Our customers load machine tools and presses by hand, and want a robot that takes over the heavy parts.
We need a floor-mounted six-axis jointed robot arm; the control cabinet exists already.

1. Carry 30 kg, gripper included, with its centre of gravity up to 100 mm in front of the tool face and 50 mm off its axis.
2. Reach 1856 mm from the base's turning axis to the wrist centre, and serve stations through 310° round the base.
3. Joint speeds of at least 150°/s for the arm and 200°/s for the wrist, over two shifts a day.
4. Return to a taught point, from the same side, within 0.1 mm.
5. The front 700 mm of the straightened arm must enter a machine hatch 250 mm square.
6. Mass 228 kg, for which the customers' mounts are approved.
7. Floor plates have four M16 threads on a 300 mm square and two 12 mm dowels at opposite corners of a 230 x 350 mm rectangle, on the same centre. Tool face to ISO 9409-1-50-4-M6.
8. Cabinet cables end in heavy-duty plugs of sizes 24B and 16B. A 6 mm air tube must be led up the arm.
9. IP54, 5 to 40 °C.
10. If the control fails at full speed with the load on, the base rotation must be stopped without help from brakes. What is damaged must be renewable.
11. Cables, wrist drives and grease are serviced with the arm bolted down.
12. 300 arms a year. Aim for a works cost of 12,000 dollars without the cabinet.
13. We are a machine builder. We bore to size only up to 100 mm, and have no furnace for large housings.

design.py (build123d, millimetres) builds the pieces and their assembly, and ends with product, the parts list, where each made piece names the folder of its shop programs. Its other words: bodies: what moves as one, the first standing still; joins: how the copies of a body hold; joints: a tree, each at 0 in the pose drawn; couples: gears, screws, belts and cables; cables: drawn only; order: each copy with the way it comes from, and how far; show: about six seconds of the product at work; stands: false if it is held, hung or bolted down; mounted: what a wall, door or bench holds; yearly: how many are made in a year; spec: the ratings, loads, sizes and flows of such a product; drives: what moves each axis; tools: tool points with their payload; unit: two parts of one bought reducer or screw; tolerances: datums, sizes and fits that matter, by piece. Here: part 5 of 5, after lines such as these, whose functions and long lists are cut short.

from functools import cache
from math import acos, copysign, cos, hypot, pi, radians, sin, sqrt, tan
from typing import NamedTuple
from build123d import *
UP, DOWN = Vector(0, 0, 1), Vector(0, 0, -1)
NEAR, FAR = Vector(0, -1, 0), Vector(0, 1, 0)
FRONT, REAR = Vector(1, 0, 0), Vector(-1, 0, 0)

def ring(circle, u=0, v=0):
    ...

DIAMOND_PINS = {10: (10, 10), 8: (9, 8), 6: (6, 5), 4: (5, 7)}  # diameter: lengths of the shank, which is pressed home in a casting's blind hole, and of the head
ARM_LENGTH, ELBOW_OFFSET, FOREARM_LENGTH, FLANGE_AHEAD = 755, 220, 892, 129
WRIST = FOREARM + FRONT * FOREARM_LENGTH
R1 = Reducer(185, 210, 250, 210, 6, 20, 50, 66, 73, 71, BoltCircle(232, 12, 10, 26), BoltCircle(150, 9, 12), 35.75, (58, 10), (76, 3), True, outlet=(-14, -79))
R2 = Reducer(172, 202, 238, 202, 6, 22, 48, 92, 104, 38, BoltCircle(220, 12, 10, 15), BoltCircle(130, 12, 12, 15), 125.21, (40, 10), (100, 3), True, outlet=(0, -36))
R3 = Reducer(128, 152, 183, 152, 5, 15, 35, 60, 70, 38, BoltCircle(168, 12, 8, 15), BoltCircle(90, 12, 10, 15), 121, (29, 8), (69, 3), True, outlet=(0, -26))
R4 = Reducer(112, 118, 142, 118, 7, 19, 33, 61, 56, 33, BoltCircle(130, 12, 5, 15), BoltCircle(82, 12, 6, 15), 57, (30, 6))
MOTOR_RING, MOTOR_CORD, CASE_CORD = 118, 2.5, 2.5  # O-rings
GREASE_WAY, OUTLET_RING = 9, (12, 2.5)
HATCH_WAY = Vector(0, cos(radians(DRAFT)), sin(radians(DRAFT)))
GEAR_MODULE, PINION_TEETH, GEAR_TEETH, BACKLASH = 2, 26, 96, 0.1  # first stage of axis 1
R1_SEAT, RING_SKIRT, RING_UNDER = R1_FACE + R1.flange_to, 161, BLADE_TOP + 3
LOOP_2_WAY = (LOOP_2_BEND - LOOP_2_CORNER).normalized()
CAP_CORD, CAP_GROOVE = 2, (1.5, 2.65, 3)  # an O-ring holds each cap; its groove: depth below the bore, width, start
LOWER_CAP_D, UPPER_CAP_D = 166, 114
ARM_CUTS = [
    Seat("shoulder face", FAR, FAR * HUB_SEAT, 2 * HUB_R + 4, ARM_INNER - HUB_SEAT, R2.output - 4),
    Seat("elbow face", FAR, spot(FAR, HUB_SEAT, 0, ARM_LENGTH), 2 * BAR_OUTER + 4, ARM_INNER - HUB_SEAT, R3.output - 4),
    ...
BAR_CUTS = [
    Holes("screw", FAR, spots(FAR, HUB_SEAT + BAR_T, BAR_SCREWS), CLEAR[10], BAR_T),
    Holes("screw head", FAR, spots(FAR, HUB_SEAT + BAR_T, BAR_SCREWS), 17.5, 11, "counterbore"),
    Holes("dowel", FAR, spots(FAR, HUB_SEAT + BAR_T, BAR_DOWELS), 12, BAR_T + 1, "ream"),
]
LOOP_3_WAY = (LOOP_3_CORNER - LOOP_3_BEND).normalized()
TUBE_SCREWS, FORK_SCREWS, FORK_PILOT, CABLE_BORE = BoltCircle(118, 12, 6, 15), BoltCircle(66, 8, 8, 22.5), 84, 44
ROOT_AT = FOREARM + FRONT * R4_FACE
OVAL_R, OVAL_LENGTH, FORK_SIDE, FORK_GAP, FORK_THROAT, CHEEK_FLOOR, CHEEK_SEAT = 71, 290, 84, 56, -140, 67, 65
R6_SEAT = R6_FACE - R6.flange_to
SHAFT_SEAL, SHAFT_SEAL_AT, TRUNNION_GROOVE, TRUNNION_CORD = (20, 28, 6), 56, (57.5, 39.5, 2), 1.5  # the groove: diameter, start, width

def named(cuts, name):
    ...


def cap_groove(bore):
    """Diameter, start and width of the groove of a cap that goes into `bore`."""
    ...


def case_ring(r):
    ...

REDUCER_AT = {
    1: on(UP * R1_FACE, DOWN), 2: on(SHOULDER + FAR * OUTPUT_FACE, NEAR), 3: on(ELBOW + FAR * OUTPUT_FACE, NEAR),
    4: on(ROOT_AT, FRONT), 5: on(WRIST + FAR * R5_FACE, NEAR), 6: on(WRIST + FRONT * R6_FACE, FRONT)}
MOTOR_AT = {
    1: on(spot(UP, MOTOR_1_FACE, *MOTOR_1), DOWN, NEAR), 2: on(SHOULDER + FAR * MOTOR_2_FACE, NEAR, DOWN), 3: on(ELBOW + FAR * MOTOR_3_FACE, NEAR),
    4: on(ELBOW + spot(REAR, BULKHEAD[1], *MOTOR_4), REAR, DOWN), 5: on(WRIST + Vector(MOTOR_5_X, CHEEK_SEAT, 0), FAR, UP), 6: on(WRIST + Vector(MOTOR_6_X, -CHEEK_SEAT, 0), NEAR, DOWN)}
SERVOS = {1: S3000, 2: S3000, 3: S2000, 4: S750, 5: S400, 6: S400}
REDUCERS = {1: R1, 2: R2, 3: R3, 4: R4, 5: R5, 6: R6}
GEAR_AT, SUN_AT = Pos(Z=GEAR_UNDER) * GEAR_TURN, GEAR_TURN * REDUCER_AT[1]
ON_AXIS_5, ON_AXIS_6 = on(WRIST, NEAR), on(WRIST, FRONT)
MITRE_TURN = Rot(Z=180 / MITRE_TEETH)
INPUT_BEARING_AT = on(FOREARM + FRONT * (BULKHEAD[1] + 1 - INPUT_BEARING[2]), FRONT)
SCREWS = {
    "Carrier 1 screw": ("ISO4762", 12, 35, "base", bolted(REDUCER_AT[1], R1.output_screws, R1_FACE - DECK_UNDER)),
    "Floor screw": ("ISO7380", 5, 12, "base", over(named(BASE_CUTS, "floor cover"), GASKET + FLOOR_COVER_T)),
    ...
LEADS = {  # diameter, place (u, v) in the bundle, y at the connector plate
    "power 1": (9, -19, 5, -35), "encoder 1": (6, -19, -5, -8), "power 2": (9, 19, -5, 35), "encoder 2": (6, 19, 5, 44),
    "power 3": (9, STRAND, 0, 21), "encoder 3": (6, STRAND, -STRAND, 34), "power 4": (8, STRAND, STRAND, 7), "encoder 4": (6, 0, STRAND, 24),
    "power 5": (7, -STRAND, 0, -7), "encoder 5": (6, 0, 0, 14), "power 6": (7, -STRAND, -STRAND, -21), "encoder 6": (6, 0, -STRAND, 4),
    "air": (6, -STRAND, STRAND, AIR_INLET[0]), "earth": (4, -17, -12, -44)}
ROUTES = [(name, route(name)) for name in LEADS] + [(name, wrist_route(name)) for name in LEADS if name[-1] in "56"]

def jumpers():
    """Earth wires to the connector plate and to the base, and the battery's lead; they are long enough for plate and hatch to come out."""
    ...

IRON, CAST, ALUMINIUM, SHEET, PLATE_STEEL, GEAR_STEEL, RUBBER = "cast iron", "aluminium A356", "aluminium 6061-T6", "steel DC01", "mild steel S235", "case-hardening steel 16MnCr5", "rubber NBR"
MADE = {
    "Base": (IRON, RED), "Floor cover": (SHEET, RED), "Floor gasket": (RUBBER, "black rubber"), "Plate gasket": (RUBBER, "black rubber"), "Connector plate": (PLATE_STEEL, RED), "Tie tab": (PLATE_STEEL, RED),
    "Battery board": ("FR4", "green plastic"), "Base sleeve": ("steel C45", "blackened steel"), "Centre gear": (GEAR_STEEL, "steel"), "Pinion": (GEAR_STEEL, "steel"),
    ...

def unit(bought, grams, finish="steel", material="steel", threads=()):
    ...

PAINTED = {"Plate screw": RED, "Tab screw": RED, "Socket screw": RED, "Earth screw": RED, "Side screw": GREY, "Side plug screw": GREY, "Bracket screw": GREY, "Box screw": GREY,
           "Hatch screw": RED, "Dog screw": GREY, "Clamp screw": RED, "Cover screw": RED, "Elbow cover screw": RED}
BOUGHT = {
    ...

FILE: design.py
    **{f"{name} grip": unit(f"split cable clamp block with rubber insert, {count} cables", grams, "black plastic", "PA6-GF30")
       for name, count, grams in (("Base", 14, 70), ("Motor", 2, 30), ("Turret", 10, 85), ("Lower", 10, 85), ("Upper", 9, 85), ("Elbow", 9, 85))},
    "Neck grommet": unit("split strain relief grommet 48 x 14, 4 cables", 28, "black rubber", RUBBER), "Shaft seal": unit("radial shaft seal 20 x 28 x 6 NBR", 4, "black rubber", RUBBER),
    "Sleeve seal": unit("radial shaft seal 55 x 70 x 8 NBR", 20, "black rubber", RUBBER), "Flange seal": unit("radial shaft seal 56 x 70 x 7 NBR", 18, "black rubber", RUBBER),
    "Motor ring": {"bought": f"ORING {MOTOR_RING}x{MOTOR_CORD}"}, "Outlet ring": {"bought": "ORING {}x{}".format(*OUTLET_RING)}, "Trunnion ring": {"bought": f"ORING {TRUNNION_GROOVE[0]}x{TRUNNION_CORD}"},
    **{f"{'Output' if n == 5 else 'Carrier'} {n} ring": {"bought": "ORING {}x{}".format(*REDUCERS[n].ring)} for n in (1, 2, 3, 5)},
    **{f"Case {n} ring": {"bought": f"ORING {case_ring(REDUCERS[n])}x{CASE_CORD}"} for n in (1, 2, 3, 6)},
    **{f"{name} cap ring": {"bought": f"ORING {cap_groove(bore)[0]:g}x{CAP_CORD}"} for name, bore in (("Shoulder", LOWER_CAP_D), ("Elbow", UPPER_CAP_D))},
    "Dowel 12": {"bought": "ISO2338 12x40"},
    **{f"Dowel {d}": unit(f"diamond pin {d} x {shank + head}, hardened and ground, with a press-fit shank p6 x {shank}", grams) for (d, (shank, head)), grams in zip(DIAMOND_PINS.items(), (10, 5.3, 2, 0.9))},
    "Pinion washer": unit("washer DIN 440 9 x 28 x 3", 13), "Mitre washer": unit("heavy washer DIN 7349 5.3 x 15 x 2", 2), "Pulley shim": unit("shim ring DIN 988 14 x 20 x 1", 1),
    "Mitre shim": unit("shim ring DIN 988 12 x 18 x 0.5", 0.5), "Gear key": unit("parallel key DIN 6885 A 4 x 4 x 14", 2), "Pulley key": unit("parallel key DIN 6885 A 5 x 5 x 14", 3),
    "Mitre gear": unit("mitre gear module 2, 20 teeth, bore 12, case-hardened", 120),
    **{f"Belt {n}": unit(f"toothed belt HTD {length}-5M-12", length // 20, "black rubber", "rubber CR") for n, length in ((4, 500), (5, 510), (6, 670))},
    # Screws at the reducers and the stop blade, whose heads all bear on steel or iron, are of class 12.9, those of the dog of 10.9, and the others of 8.8.
    # All threads are set with medium thread locker, which the joins leave out
    **{name: {"bought": f"{standard} M{size}x{length}", "finish": PAINTED.get(name, "blackened steel")} for name, (standard, size, length, _, _) in SCREWS.items()},
}


def each(name, first=1, last=None):
    """Names of the copies of a screw."""
    return [f"{name}-{k}" for k in range(first, (last or len(SCREWS[name][4])) + 1)]


def one(*names):
    return [name if "-" in name else f"{name}-1" for name in names]


def motor(n, *parts):
    """Names of the copies that make up motor n."""
    watts, copy = {1: (3000, 1), 2: (3000, 2), 3: (2000, 1), 4: (750, 1), 5: (400, 1), 6: (400, 2)}[n]
    return [f"Servo {watts} {part}-{copy}" for part in parts or ("stator", "rotor", "brake", "encoder")]


def housing(*motors):
    return [name for n in motors for name in motor(n, "stator", "brake", "encoder")]


BODIES = {
    "base": one("Base"),
    "turret": housing(1, 2) + one("Turret", "Reducer 1 case", "Gear bearing outer", "Sleeve seal", "Motor ring-1", "Motor ring-2", "Hood gasket", "Motor hood", "Side cover", "Junction box",
                                  "Hose bracket", "Hose knob", "Hose post", "Post stud", "Shoulder buffer-1", "Shoulder buffer-2", "Turret entry", "Reducer 2 case", "Case 1 ring", "Case 2 ring",
                                  "Stop dog", "Motor grip", "Turret bracket", "Turret grip") + each("Grease plug", 1, 6) + each("Loop grip screw", 1, 2) + each("Stay screw", 1, 2),
    "centre gear": one("Reducer 1 input", "Centre gear", "Gear bearing inner"),
    "motor 1": motor(1, "rotor") + one("Pinion", "Pinion washer"),
    "arm": one("Lower arm", "Reducer 2 carrier", "Carrier 2 ring", "Dowel 10-2", "Shoulder cap", "Elbow cap", "Hose clamp-1", "Hose clamp-2", "Lower entry", "Upper entry", "Shoulder cap ring",
               "Elbow cap ring", "Shoulder load ring", "Elbow load ring", "Stop bar", "Dowel 12-1", "Dowel 12-2", "Reducer 3 carrier", "Carrier 3 ring", "Dowel 8", "Outrigger-1", "Outrigger-2",
               "Lower grip", "Upper grip", "Earth lock washer-3", "Earth lug-3", "Bond screw-2") + each("Grease plug", 12, 13) + each("Loop grip screw", 3, 6) + each("Stay screw", 3, 6),
    "motor 2": motor(2, "rotor") + one("Reducer 2 input"),
    "elbow": housing(3, 4) + one("Elbow casing", "Reducer 3 case", "Motor ring-3", "Grease plug-7", "Grease plug-8", "Elbow buffer-1", "Elbow buffer-2", "Belt 4", "Input bearing outer",
                                 "Reducer 4 case", "Elbow gasket", "Elbow cover", "Elbow entry", "Air union-2", "Case 3 ring", "Clamp plate", "Belt guard", "Elbow bracket", "Elbow grip")
             + each("Wrist power plug", 1, 2) + each("Wrist encoder plug", 1, 2) + each("Guard pillar", 1, 3) + each("Loop grip screw", 7, 8) + each("Stay screw", 7, 8),
    "motor 3": motor(3, "rotor") + one("Reducer 3 input"),
    "input 4": one("Reducer 4 input", "Input tube", "Input bearing inner", "Input pulley", "Input pulley flange"),
    "motor 4": motor(4, "rotor") + one("Elbow pulley", "Elbow pulley flange", "Pulley screw-1"),
    "forearm": housing(5, 6) + one("Forearm root", "Reducer 4 carrier", "Root load ring", "Forearm sleeve", "Dowel 6-1", "Dowel 6-3", "Dowel 6-4", "Forearm tube", "Wrist fork", "Neck grommet",
                                   "Fork load ring", "Oval gasket-1", "Oval gasket-2", "Oval cover-1", "Oval cover-2", "Motor plate-1", "Motor plate-2", "Belt 5", "Belt 6", "Reducer 5 case", "Trunnion bearing outer"),
    "input 5": one("Reducer 5 generator", "Wrist pulley-1", "Wrist pulley flange-1", "Pulley screw-4"),
    "motor 5": motor(5, "rotor") + one("Motor pulley-1", "Motor pulley flange-1", "Pulley screw-2"),
    "motor 6": motor(6, "rotor") + one("Motor pulley-2", "Motor pulley flange-2", "Pulley screw-3"),
    "head": one("Wrist head", "Reducer 5 flexspline", "Output 5 ring", "Head load ring", "Dowel 6-2", "Trunnion", "Trunnion ring", "Shaft seal", "Trunnion bearing inner", "Trunnion spacer",
                "Shaft bearing outer-1", "Shaft bearing outer-2", "Reducer 6 case", "Case 6 ring", "Nose ring", "Flange seal", "Grease plug-9", "Grease plug-10"),
    "bevel shaft": one("Bevel shaft", "Shaft bearing inner-1", "Shaft bearing inner-2", "Gear key-1", "Pulley key", "Pulley shim", "Mitre gear-1", "Mitre shim-1", "Mitre washer-1", "Mitre screw-1",
                       "Wrist pulley-2", "Wrist pulley flange-2", "Pulley screw-5"),
    "input 6": one("Reducer 6 generator", "Gear key-2", "Mitre gear-2", "Mitre shim-2", "Mitre washer-2", "Mitre screw-2"),
    "flange": one("Tool flange", "Reducer 6 flexspline", "Dowel 4"),
}
for screw_name, (*_, body_name, _) in SCREWS.items():
    if body_name:
        BODIES[body_name] += each(screw_name)


def hinge(name, on_body, moves, at, axis, limits=None):
    return {"name": name, "type": "hinge", "on": on_body, "moves": moves, "at": tuple(at), "axis": tuple(axis), **({"range": limits} if limits else {})}


def drive(n, rated, peak, speed, **more):
    return {"joint": f"axis {n}", "by": motor(n, "stator", "rotor"), "rated": rated, "peak": peak, "speed": speed, "brake": True, **more}


def lead(name, way):
    return {"d": LEADS[name][0], "finish": {"power": "orange rubber", "encoder": "green rubber", "air": "blue plastic", "earth": "yellow plastic"}[name.split()[0]], "through": way}


def put(names, way=None, travel=None, **more):
    return {"put": one(*names) if "@" not in names[0] else names, **({"from": tuple(way), "travel": travel} if way else {}), **more}


def screw_in(name, way, first=1, last=None, travel=None):
    return put(each(name, first, last), way, travel or SCREWS[name][2] + 2)


def group(name, *steps):
    return {"group": name, "steps": list(steps)}


def reducer(n):
    return [name for name in BOUGHT if name.startswith(f"Reducer {n}")]


def bearing(name, copy=1):
    return [f"{name} bearing inner-{copy}", f"{name} bearing outer-{copy}"]


def stay(k, bracket, grip, up, way):
    """A bracket and its grip are closed on the harness at the bench, and are screwed on as one."""
    return [group(f"stay {k}", put([bracket]), put([f"{grip} grip"], up, 10), screw_in("Loop grip screw", up, 2 * k - 1, 2 * k)),
            put([f"@stay {k}"], FAR, 40), screw_in("Stay screw", way, 2 * k - 1, 2 * k)]


def earth_lug(k, way):
    return [put([f"Earth {part}-{k}"], way, 15) for part in ("lock washer", "lug")]


def wrist_motor(k, way):
    """A wrist motor with its plate and pulley is built aside, and goes in through the window of the cheek."""
    return [group(f"wrist motor {k}", put(motor(4 + k)), put([f"Motor plate-{k}"], way, 40), screw_in("Wrist motor screw", -way, 4 * k - 3, 4 * k), put([f"Motor pulley-{k}"], way, 35)),
            put([f"@wrist motor {k}"], way, 160), screw_in("Motor plate screw", way, 4 * k - 3, 4 * k), put([f"Wrist pulley-{k}"], way, 30), put([f"Belt {4 + k}"], way, 25),
            put([f"Motor pulley flange-{k}", f"Wrist pulley flange-{k}"], way, 10), put([f"Pulley screw-{1 + k}", f"Pulley screw-{3 + k}"], way, 14),
            put([f"Oval gasket-{k}"], way, 25), put([f"Oval cover-{k}"], way, 25), screw_in("Cover screw", way, 8 * k - 7, 8 * k)]


# The three thin bearings are pressed onto their shafts at the bench, by the inner ring; their outer rings then slide into the castings
ORDER = [
    put(["Base"]), put(each("Deck plug", 1, 6), UP, 120), put(["Base sleeve"], UP, 100), put(["Dowel 10-1"], UP, 20), put(["Stop blade"], UP, 110), screw_in("Blade screw", UP),
    group("centre gear", put(["Reducer 1 input"]), put(["Centre gear"], UP, 40), screw_in("Gear screw", UP), put(bearing("Gear"), UP, 15)),
    group("reducer 1", put(reducer(1)[:2]), put(["Case 1 ring"], UP, 70), put(["Carrier 1 ring", "Outlet ring"], DOWN, 10), put(["@centre gear"], UP, 60)),
    group("turret", put(["Turret"]), put(["Stop dog"], DOWN, 20), screw_in("Dog screw", DOWN), put(["Sleeve seal"], DOWN, 100), put(["@reducer 1"], DOWN, 90), screw_in("Case 1 screw", DOWN)),
    put(["@turret"], UP, 160), screw_in("Carrier 1 screw", DOWN), put(each("Grease plug", 1, 2), UP, 120), put(["Grease plug-11"], FAR, 12),
    group("connector plate", put(["Connector plate"]), put(["Power socket gasket", "Signal socket gasket"], REAR, 10), put(["Power socket", "Signal socket"], REAR, 20),
          put(each("Socket seal", 1, 8), REAR, 35), screw_in("Socket screw", REAR), put(["Air union-1"], REAR, 20), put(["Union nut"], FRONT, 15),
          put(["Earth seal"], REAR, 35), screw_in("Earth screw", REAR), *earth_lug(1, FRONT), put(["Earth nut"], FRONT, 15),
          put(each("Grip pillar", 1, 2), FRONT, 10), put(["Base grip"], FRONT, 10), screw_in("Base grip screw", FRONT)),
    put(["Plate gasket"], REAR, 10), put(["@connector plate"], path=[(-30, 0, 0), (0, 0, 16), (-80, 0, 0)]), screw_in("Plate screw", REAR), put(["Tie tab"], REAR, 10), screw_in("Tab screw", REAR),
    *earth_lug(2, DOWN), screw_in("Bond screw", DOWN, 1, 1), put(["Floor gasket"], DOWN, 12), put(["Floor cover"], DOWN, 12), screw_in("Floor screw", DOWN),
    group("hatch", put(["Battery hatch"]), put(each("Board spacer", 1, 4), HATCH_WAY, 15), put(["Battery board"], -HATCH_WAY, 10), screw_in("Board screw", -HATCH_WAY)),
    put(["Hatch gasket"], HATCH_WAY, 10), put(["@hatch"], HATCH_WAY, 30), screw_in("Hatch screw", HATCH_WAY),
    group("motor 1", put(motor(1)), put(["Motor ring-1"], DOWN, 60), put(["Pinion"], DOWN, 55), put(["Pinion washer"], DOWN, 10), screw_in("Pinion screw", DOWN)),
    put(["@motor 1"], UP, 160), screw_in("Motor 1 screw", UP), put(["Motor grip"], UP, 30), screw_in("Motor grip screw", UP),
    group("reducer 2", put(reducer(2)[:2]), put(["Case 2 ring"], FAR, 55)),
    put(["@reducer 2"], NEAR, 110), screw_in("Case 2 screw", NEAR), put(["Carrier 2 ring", "Dowel 10-2"], NEAR, 20),
    group("motor 2", put(motor(2)), put(["Motor ring-2"], NEAR, 60), put(["Reducer 2 input"], NEAR, 55), screw_in("Input 2 screw", NEAR)),
    put(each("Grease plug", 3, 6), FAR, 200), put(["@motor 2"], FAR, 115), screw_in("Motor 2 screw", FAR),
    put(["Turret entry"], UP, 20), screw_in("Turret entry screw", UP),
    put(["Hood gasket"], path=[(0, 0, 103), (-15, 0, 0), (0, 0, 27)]), put(["Motor hood"], path=[(0, 0, 25), (-18, 0, 0), (0, 0, 100)]), screw_in("Hood screw", UP),
    *stay(1, "Turret bracket", "Turret", LOOP_2_WAY, UP),
    put(["Side cover"], NEAR, 10), screw_in("Side screw", NEAR), screw_in("Side plug screw", NEAR), put(["Junction box"], REAR, 30), screw_in("Box screw", NEAR),
    group("bracket", put(["Hose bracket"]), put(["Post stud"], UP, 20), put(["Hose knob"], DOWN, 30), put(["Hose post"], UP, 20)),
    put(["@bracket"], UP, 50), screw_in("Bracket screw", UP), put(["Shoulder buffer-1"], UP, 20), put(["Shoulder buffer-2"], FRONT, 15),
    *[group(f"{name.lower()} cap", put([f"{name} cap"]), put([f"{name} cap ring"], FAR, 15)) for name in ("Shoulder", "Elbow")],
    put(["Lower arm"], NEAR, 20), put(each("Grease plug", 12, 13), NEAR, 100), put(["Shoulder load ring"], NEAR, 100), screw_in("Carrier 2 screw", NEAR), put(["@shoulder cap"], NEAR, 100),
    put(each("Dowel 12", 1, 2), FAR, 20), put(["Stop bar"], FAR, 30), screw_in("Stop screw", FAR), put(["Lower entry", "Upper entry"], FAR, 15), screw_in("Arm entry screw", FAR),
    *earth_lug(3, FAR), screw_in("Bond screw", FAR, 2), *stay(2, "Outrigger-1", "Lower", DOWN, FAR), *stay(3, "Outrigger-2", "Upper", UP, FAR),
    put(each("Hose clamp", 1, 2), NEAR, 10), screw_in("Clamp screw", NEAR),
    group("reducer 3", put(reducer(3)[:2]), put(["Case 3 ring"], FAR, 35)),
    group("motor 3", put(motor(3)), put(["Motor ring-3"], NEAR, 60), put(["Reducer 3 input"], NEAR, 55), screw_in("Input 3 screw", NEAR)),
    group("reducer 4", put(reducer(4)), put(["Input tube"], REAR, 10), screw_in("Input tube screw", REAR), put(bearing("Input"), REAR, 20), put(["Dowel 6-1"], FRONT, 12)),
    group("elbow", put(["Elbow casing"]), put(["Elbow buffer-1"], REAR, 12), put(["Elbow buffer-2"], DOWN, 12),
          put(["@reducer 3"], NEAR, 75), screw_in("Case 3 screw", NEAR), put(["Carrier 3 ring", "Dowel 8"], NEAR, 20),
          put(["@motor 3"], FAR, 100), screw_in("Motor 3 screw", FAR), put(each("Grease plug", 7, 8), FAR, 12),
          put(["@reducer 4"], FRONT, 150), screw_in("Case 4 screw", FRONT),
          put(motor(4), FRONT, 40), put(["Clamp plate"], REAR, 60), put(["Elbow pulley", "Input pulley"], REAR, 65), put(["Belt 4"], REAR, 50),
          put(["Elbow pulley flange", "Input pulley flange"], REAR, 35), put(["Pulley screw-1"], REAR, 14), screw_in("Input pulley screw", REAR), screw_in("Motor 4 screw", REAR),
          put(each("Guard pillar", 1, 3), REAR, 60), put(["Belt guard"], REAR, 25), screw_in("Guard screw", REAR),
          put(["Elbow entry"], FAR, 15), screw_in("Elbow entry screw", FAR), put(["Air union-2"], FAR, 20)),
    put(["@elbow"], FAR, 30), put(["Elbow load ring"], NEAR, 80), screw_in("Carrier 3 screw", NEAR), put(["@elbow cap"], NEAR, 80), *stay(4, "Elbow bracket", "Elbow", LOOP_3_WAY, FAR),
    put(["Forearm sleeve"], FRONT, 180), put(["Forearm root"], FRONT, 15), put(["Root load ring"], FRONT, 60), screw_in("Root screw", FRONT), put(["Dowel 6-3"], FRONT, 10),
    group("bevel shaft", put(["Bevel shaft"]), put(bearing("Shaft", 1), FAR, 35)),
    group("trunnion", put(["Trunnion"]), put(bearing("Trunnion"), FAR, 35), put(["Trunnion spacer"], FAR, 22), put(["Trunnion ring"], FAR, 10), put(["Shaft seal"], FAR, 25),
          put(["@bevel shaft"], FAR, 65), put(bearing("Shaft", 2), NEAR, 35), put(["Pulley shim"], NEAR, 22), put(["Mitre shim-1"], FAR, 22), put(["Gear key-1", "Pulley key"], FRONT, 10),
          put(["Mitre gear-1"], FAR, 25), put(["Mitre washer-1"], FAR, 10), put(["Mitre screw-1"], FAR, 12)),
    group("head", put(["Wrist head"]), put(["Dowel 6-2"], FAR, 12)),
    group("reducer 5", put(reducer(5)), put(["Output 5 ring"], NEAR, 12)),
    group("reducer 6", put(reducer(6)), put(["Case 6 ring"], REAR, 55), put(["Dowel 4"], FRONT, 10), put(["Mitre shim-2"], REAR, 22),
          put(["Gear key-2"], Plane(ON_AXIS_6 * MITRE_TURN).x_dir, 10), put(["Mitre gear-2"], REAR, 25), put(["Mitre washer-2"], REAR, 10), put(["Mitre screw-2"], REAR, 12)),
    group("wrist", put(["Wrist fork"]), put(["Neck grommet", "Dowel 6-4"], REAR, 20), put(["Forearm tube"], REAR, 10), put(["Fork load ring"], REAR, 195), screw_in("Fork screw", REAR),
          put(["@head"], FRONT, 130), put(["@reducer 5"], FAR, 55), screw_in("Case 5 screw", FAR), put(["Head load ring"], NEAR, 120), screw_in("Head screw", NEAR), put(["@trunnion"], NEAR, 80), screw_in("Trunnion screw", NEAR),
          put(["@reducer 6"], FRONT, 85), put(["Nose ring"], FRONT, 25), screw_in("Nose screw", FRONT), put(["Flange seal"], FRONT, 10),
          put(["Tool flange"], FRONT, 15), screw_in("Flange screw", FRONT), put(["Grease plug-10"], DOWN, 12), put(["Grease plug-9"], UP, 12), *wrist_motor(1, FAR), *wrist_motor(2, NEAR)),
    put(["@wrist"], FRONT, 15),
    *[put([name], path=[(60, 0, 0), (0, y, z)]) for name, (y, z) in zip(each("Tube screw"), ring(TUBE_SCREWS))],
    put(each("Wrist power plug", 1, 2) + each("Wrist encoder plug", 1, 2), REAR, 25), screw_in("Plug screw", REAR), put(["Elbow gasket"], REAR, 10), put(["Elbow cover"], REAR, 10), screw_in("Elbow cover screw", REAR),
]

product = {
    "name": "Six-axis industrial robot",
    "yearly": 300,
    "pieces": {**{name: {"folder": name.lower().replace(" ", "_"), "material": material, "finish": finish} for name, (material, finish) in MADE.items()}, **BOUGHT},
    "bodies": BODIES,
    "joins": [[*one(a, b), "press"] for a, b in (
        ("Gear bearing inner", "Reducer 1 input"), ("Sleeve seal", "Turret"), ("Dowel 10-1", "Base"), ("Dowel 10-2", "Reducer 2 carrier"),
        *[(f"{name} cap ring", other) for name in ("Shoulder", "Elbow") for other in (f"{name} cap", "Lower arm")], *[(name, "Battery hatch") for name in each("Board spacer", 1, 4)],
        ("Dowel 12-1", "Lower arm"), ("Dowel 12-2", "Lower arm"), ("Dowel 8", "Reducer 3 carrier"), ("Input bearing inner", "Input tube"),
        ("Dowel 6-1", "Reducer 4 carrier"), ("Dowel 6-2", "Wrist head"), ("Dowel 6-3", "Forearm root"), ("Dowel 6-4", "Wrist fork"), ("Dowel 4", "Reducer 6 flexspline"),
        ("Trunnion bearing inner", "Trunnion"), ("Shaft bearing inner-1", "Bevel shaft"), ("Shaft bearing inner-2", "Bevel shaft"), ("Shaft bearing outer-1", "Trunnion"),
        ("Shaft seal", "Trunnion"), ("Neck grommet", "Wrist fork"), ("Flange seal", "Nose ring"))],
    # Beyond the controller's ranges, the dog of axis 1 meets the stop blade at 176 each way, axis 2 meets its buffers at -101 and 156,
    # and the buffers of axis 3 meet the stop bar at -85 and 168
    "joints": [
        hinge("axis 1", "base", "turret", UP * R1_SEAT, UP, [-175, 175]),
        hinge("axis 2", "turret", "arm", REDUCER_AT[2].position, FAR, [-68, 150]),
        hinge("axis 3", "arm", "elbow", REDUCER_AT[3].position, NEAR, [-75, 150]),
        hinge("axis 4", "elbow", "forearm", ROOT_AT, FRONT, [-178, 178]),
        hinge("axis 5", "forearm", "head", WRIST, FAR, [-125, 125]),
        hinge("axis 6", "head", "flange", REDUCER_AT[6].position, FRONT, [-720, 720]),
        hinge("centre gear", "turret", "centre gear", GEAR_AT.position, UP),
        hinge("motor 1", "turret", "motor 1", MOTOR_AT[1].position, UP),
        hinge("motor 2", "turret", "motor 2", MOTOR_AT[2].position, FAR),
        hinge("motor 3", "elbow", "motor 3", MOTOR_AT[3].position, NEAR),
        hinge("input 4", "elbow", "input 4", INPUT_BEARING_AT.position, FRONT),
        hinge("motor 4", "elbow", "motor 4", MOTOR_AT[4].position, FRONT),
        hinge("input 5", "forearm", "input 5", WRIST + FAR * CHEEK_SEAT, FAR),
        hinge("motor 5", "forearm", "motor 5", MOTOR_AT[5].position, FAR),
        hinge("input 6", "head", "input 6", WRIST + FRONT * R6_SEAT, FRONT),
        hinge("bevel shaft", "head", "bevel shaft", WRIST + NEAR * FORK_GAP, NEAR),
        hinge("motor 6", "forearm", "motor 6", MOTOR_AT[6].position, NEAR),
    ],
    "couples": [
        {"follows": "centre gear", "drive": "axis 1", "ratio": -(R1.ratio + 1), "between": one("Reducer 1 input", "Reducer 1 carrier"), "unit": True},
        {"follows": "motor 1", "drive": "centre gear", "ratio": -GEAR_TEETH / PINION_TEETH, "between": one("Pinion", "Centre gear")},
        {"follows": "motor 2", "drive": "axis 2", "ratio": R2.ratio, "between": one("Reducer 2 input", "Reducer 2 carrier"), "unit": True},
        {"follows": "motor 3", "drive": "axis 3", "ratio": -R3.ratio, "between": one("Reducer 3 input", "Reducer 3 carrier"), "unit": True},
        {"follows": "input 4", "drive": "axis 4", "ratio": -R4.ratio, "between": one("Reducer 4 input", "Reducer 4 carrier"), "unit": True},
        *[{"follows": f"input {n}", "drive": f"axis {n}", "ratio": -REDUCERS[n].ratio, "between": one(f"Reducer {n} generator", f"Reducer {n} flexspline"), "unit": True} for n in (5, 6)],
        {"follows": "motor 4", "drive": "input 4", "between": one("Elbow pulley", "Input pulley"), "belt": "Belt 4-1"},
        {"follows": "motor 5", "drive": "input 5", "between": ["Motor pulley-1", "Wrist pulley-1"], "belt": "Belt 5-1"},
        {"follows": "bevel shaft", "drive": "input 6", "ratio": -1, "between": ["Mitre gear-1", "Mitre gear-2"]},
        # The head carries the bevel shaft, so motor 6 also turns 4/3 of each tilt of axis 5; this couple leaves that out
        {"follows": "motor 6", "drive": "bevel shaft", "between": ["Motor pulley-2", "Wrist pulley-2"], "belt": "Belt 6-1"},
    ],
    # Torques are the lesser of the reducer's rating and of motor torque x ratio x efficiency (0.8 cycloidal, 0.7 strain wave).
    "drives": [drive(1, 1176, 2940, 170), drive(2, 1430, 4000, 170), drive(3, 600, 1500, 170), drive(4, 145, 435, 350), drive(5, 82, 178, 230), drive(6, 44, 96, 230, **{"with": "axis 5"})],
    "tools": [{"on": "Tool flange-1", "at": tuple(WRIST + FRONT * FLANGE_AHEAD), "payload_kg": 30}],
    # The cabinet is not part of the arm: it takes 380 V three-phase by a 16 A breaker, and holds the drivers, the supplies and the stop circuit.
    #   540 V bus, 20 A    six servo drivers; 9 A (1, 2), 6 A (3), 2.6 A (4), 1.5 A (5, 6), and three times that for 3 s, each with overload
    #                      trip -> power socket, one module a motor (phases 40 A, earth and brake 10 A) -> cables "power 1..6" (5 and 6 by a wrist power plug each, 6 poles),
    #                      each with three phases and earth of 1.5 mm2 (1 to 3), 0.75 mm2 (4) or 0.5 mm2 (5, 6), and a brake pair
    #   24 V, 5 A          the drivers' brake outputs, 0.9 A (1 to 3) and 0.4 A (4 to 6) -> the brake pair of each power cable
    #   5 V, 1 A           the drivers' encoder inputs, 0.1 A each -> signal socket (supply, data, thermal protector and screen: 42 of its 72 poles)
    #                      -> cables "encoder 1..6" (5 and 6 by a wrist encoder plug each: 8 cores and the screen)
    #   3.6 V, 0.3 mA      battery board -> 2 more poles of the signal socket -> the battery pair of each encoder cable; its 0.47 F bridge 15 minutes without a cell
    #   Earth              power socket -> a lug each on the connector plate, the base and the lower arm, on bare metal over a serrated washer;
    #                      turret, elbow and forearm by the frames of their motors, which their power cables earth
    #   Stop               the two-channel stop buttons and gate open the bus contactors and the brake supply: torque is off and all brakes close
    #   Air, 6 bar         union on the connector plate -> tube -> union on the elbow, for the tool
    "cables": [lead(name, way) for name, way in ROUTES] + jumpers(),
    "order": ORDER,
    "show": [
        {"move": {"axis 1": -55, "axis 2": 35, "axis 3": 5, "axis 5": 60}, "seconds": 1.3},
        {"move": {"axis 2": 52, "axis 3": 2, "axis 5": 40}, "seconds": 0.7},
        {"move": {"axis 1": 0, "axis 2": -20, "axis 3": -10, "axis 5": 100, "axis 6": 180}, "seconds": 1.2},
        {"move": {"axis 1": 60, "axis 2": 30, "axis 3": 45, "axis 4": 90, "axis 5": -45, "axis 6": 360}, "seconds": 1.4},
        {"move": {f"axis {n}": 0 for n in SERVOS}, "seconds": 1.7},
    ],
    # Both dowels of the stop bar take the blow, so both are round; each pair of holes is reamed in one set-up and measured
    "tolerances": {name: {"features": [{"at": tuple(mouth - holes.way * holes.depth / 2), "size": "H7", "position": 0.02} for mouth in holes.mouths]}
                   for name, holes in (("Lower arm", named(ARM_CUTS, "stop dowel")), ("Stop bar", named(BAR_CUTS, "dowel")))},
    "stands": False,
    "mounted": ["Base-1"],
    # The rated mass; as drawn, the arm weighs 250 kg
    "spec": {"grams": 228000, "ip": 54, "mates": [["Tool flange-1", "PCD 50"], ["Base-1", "holes 300"]]},
}
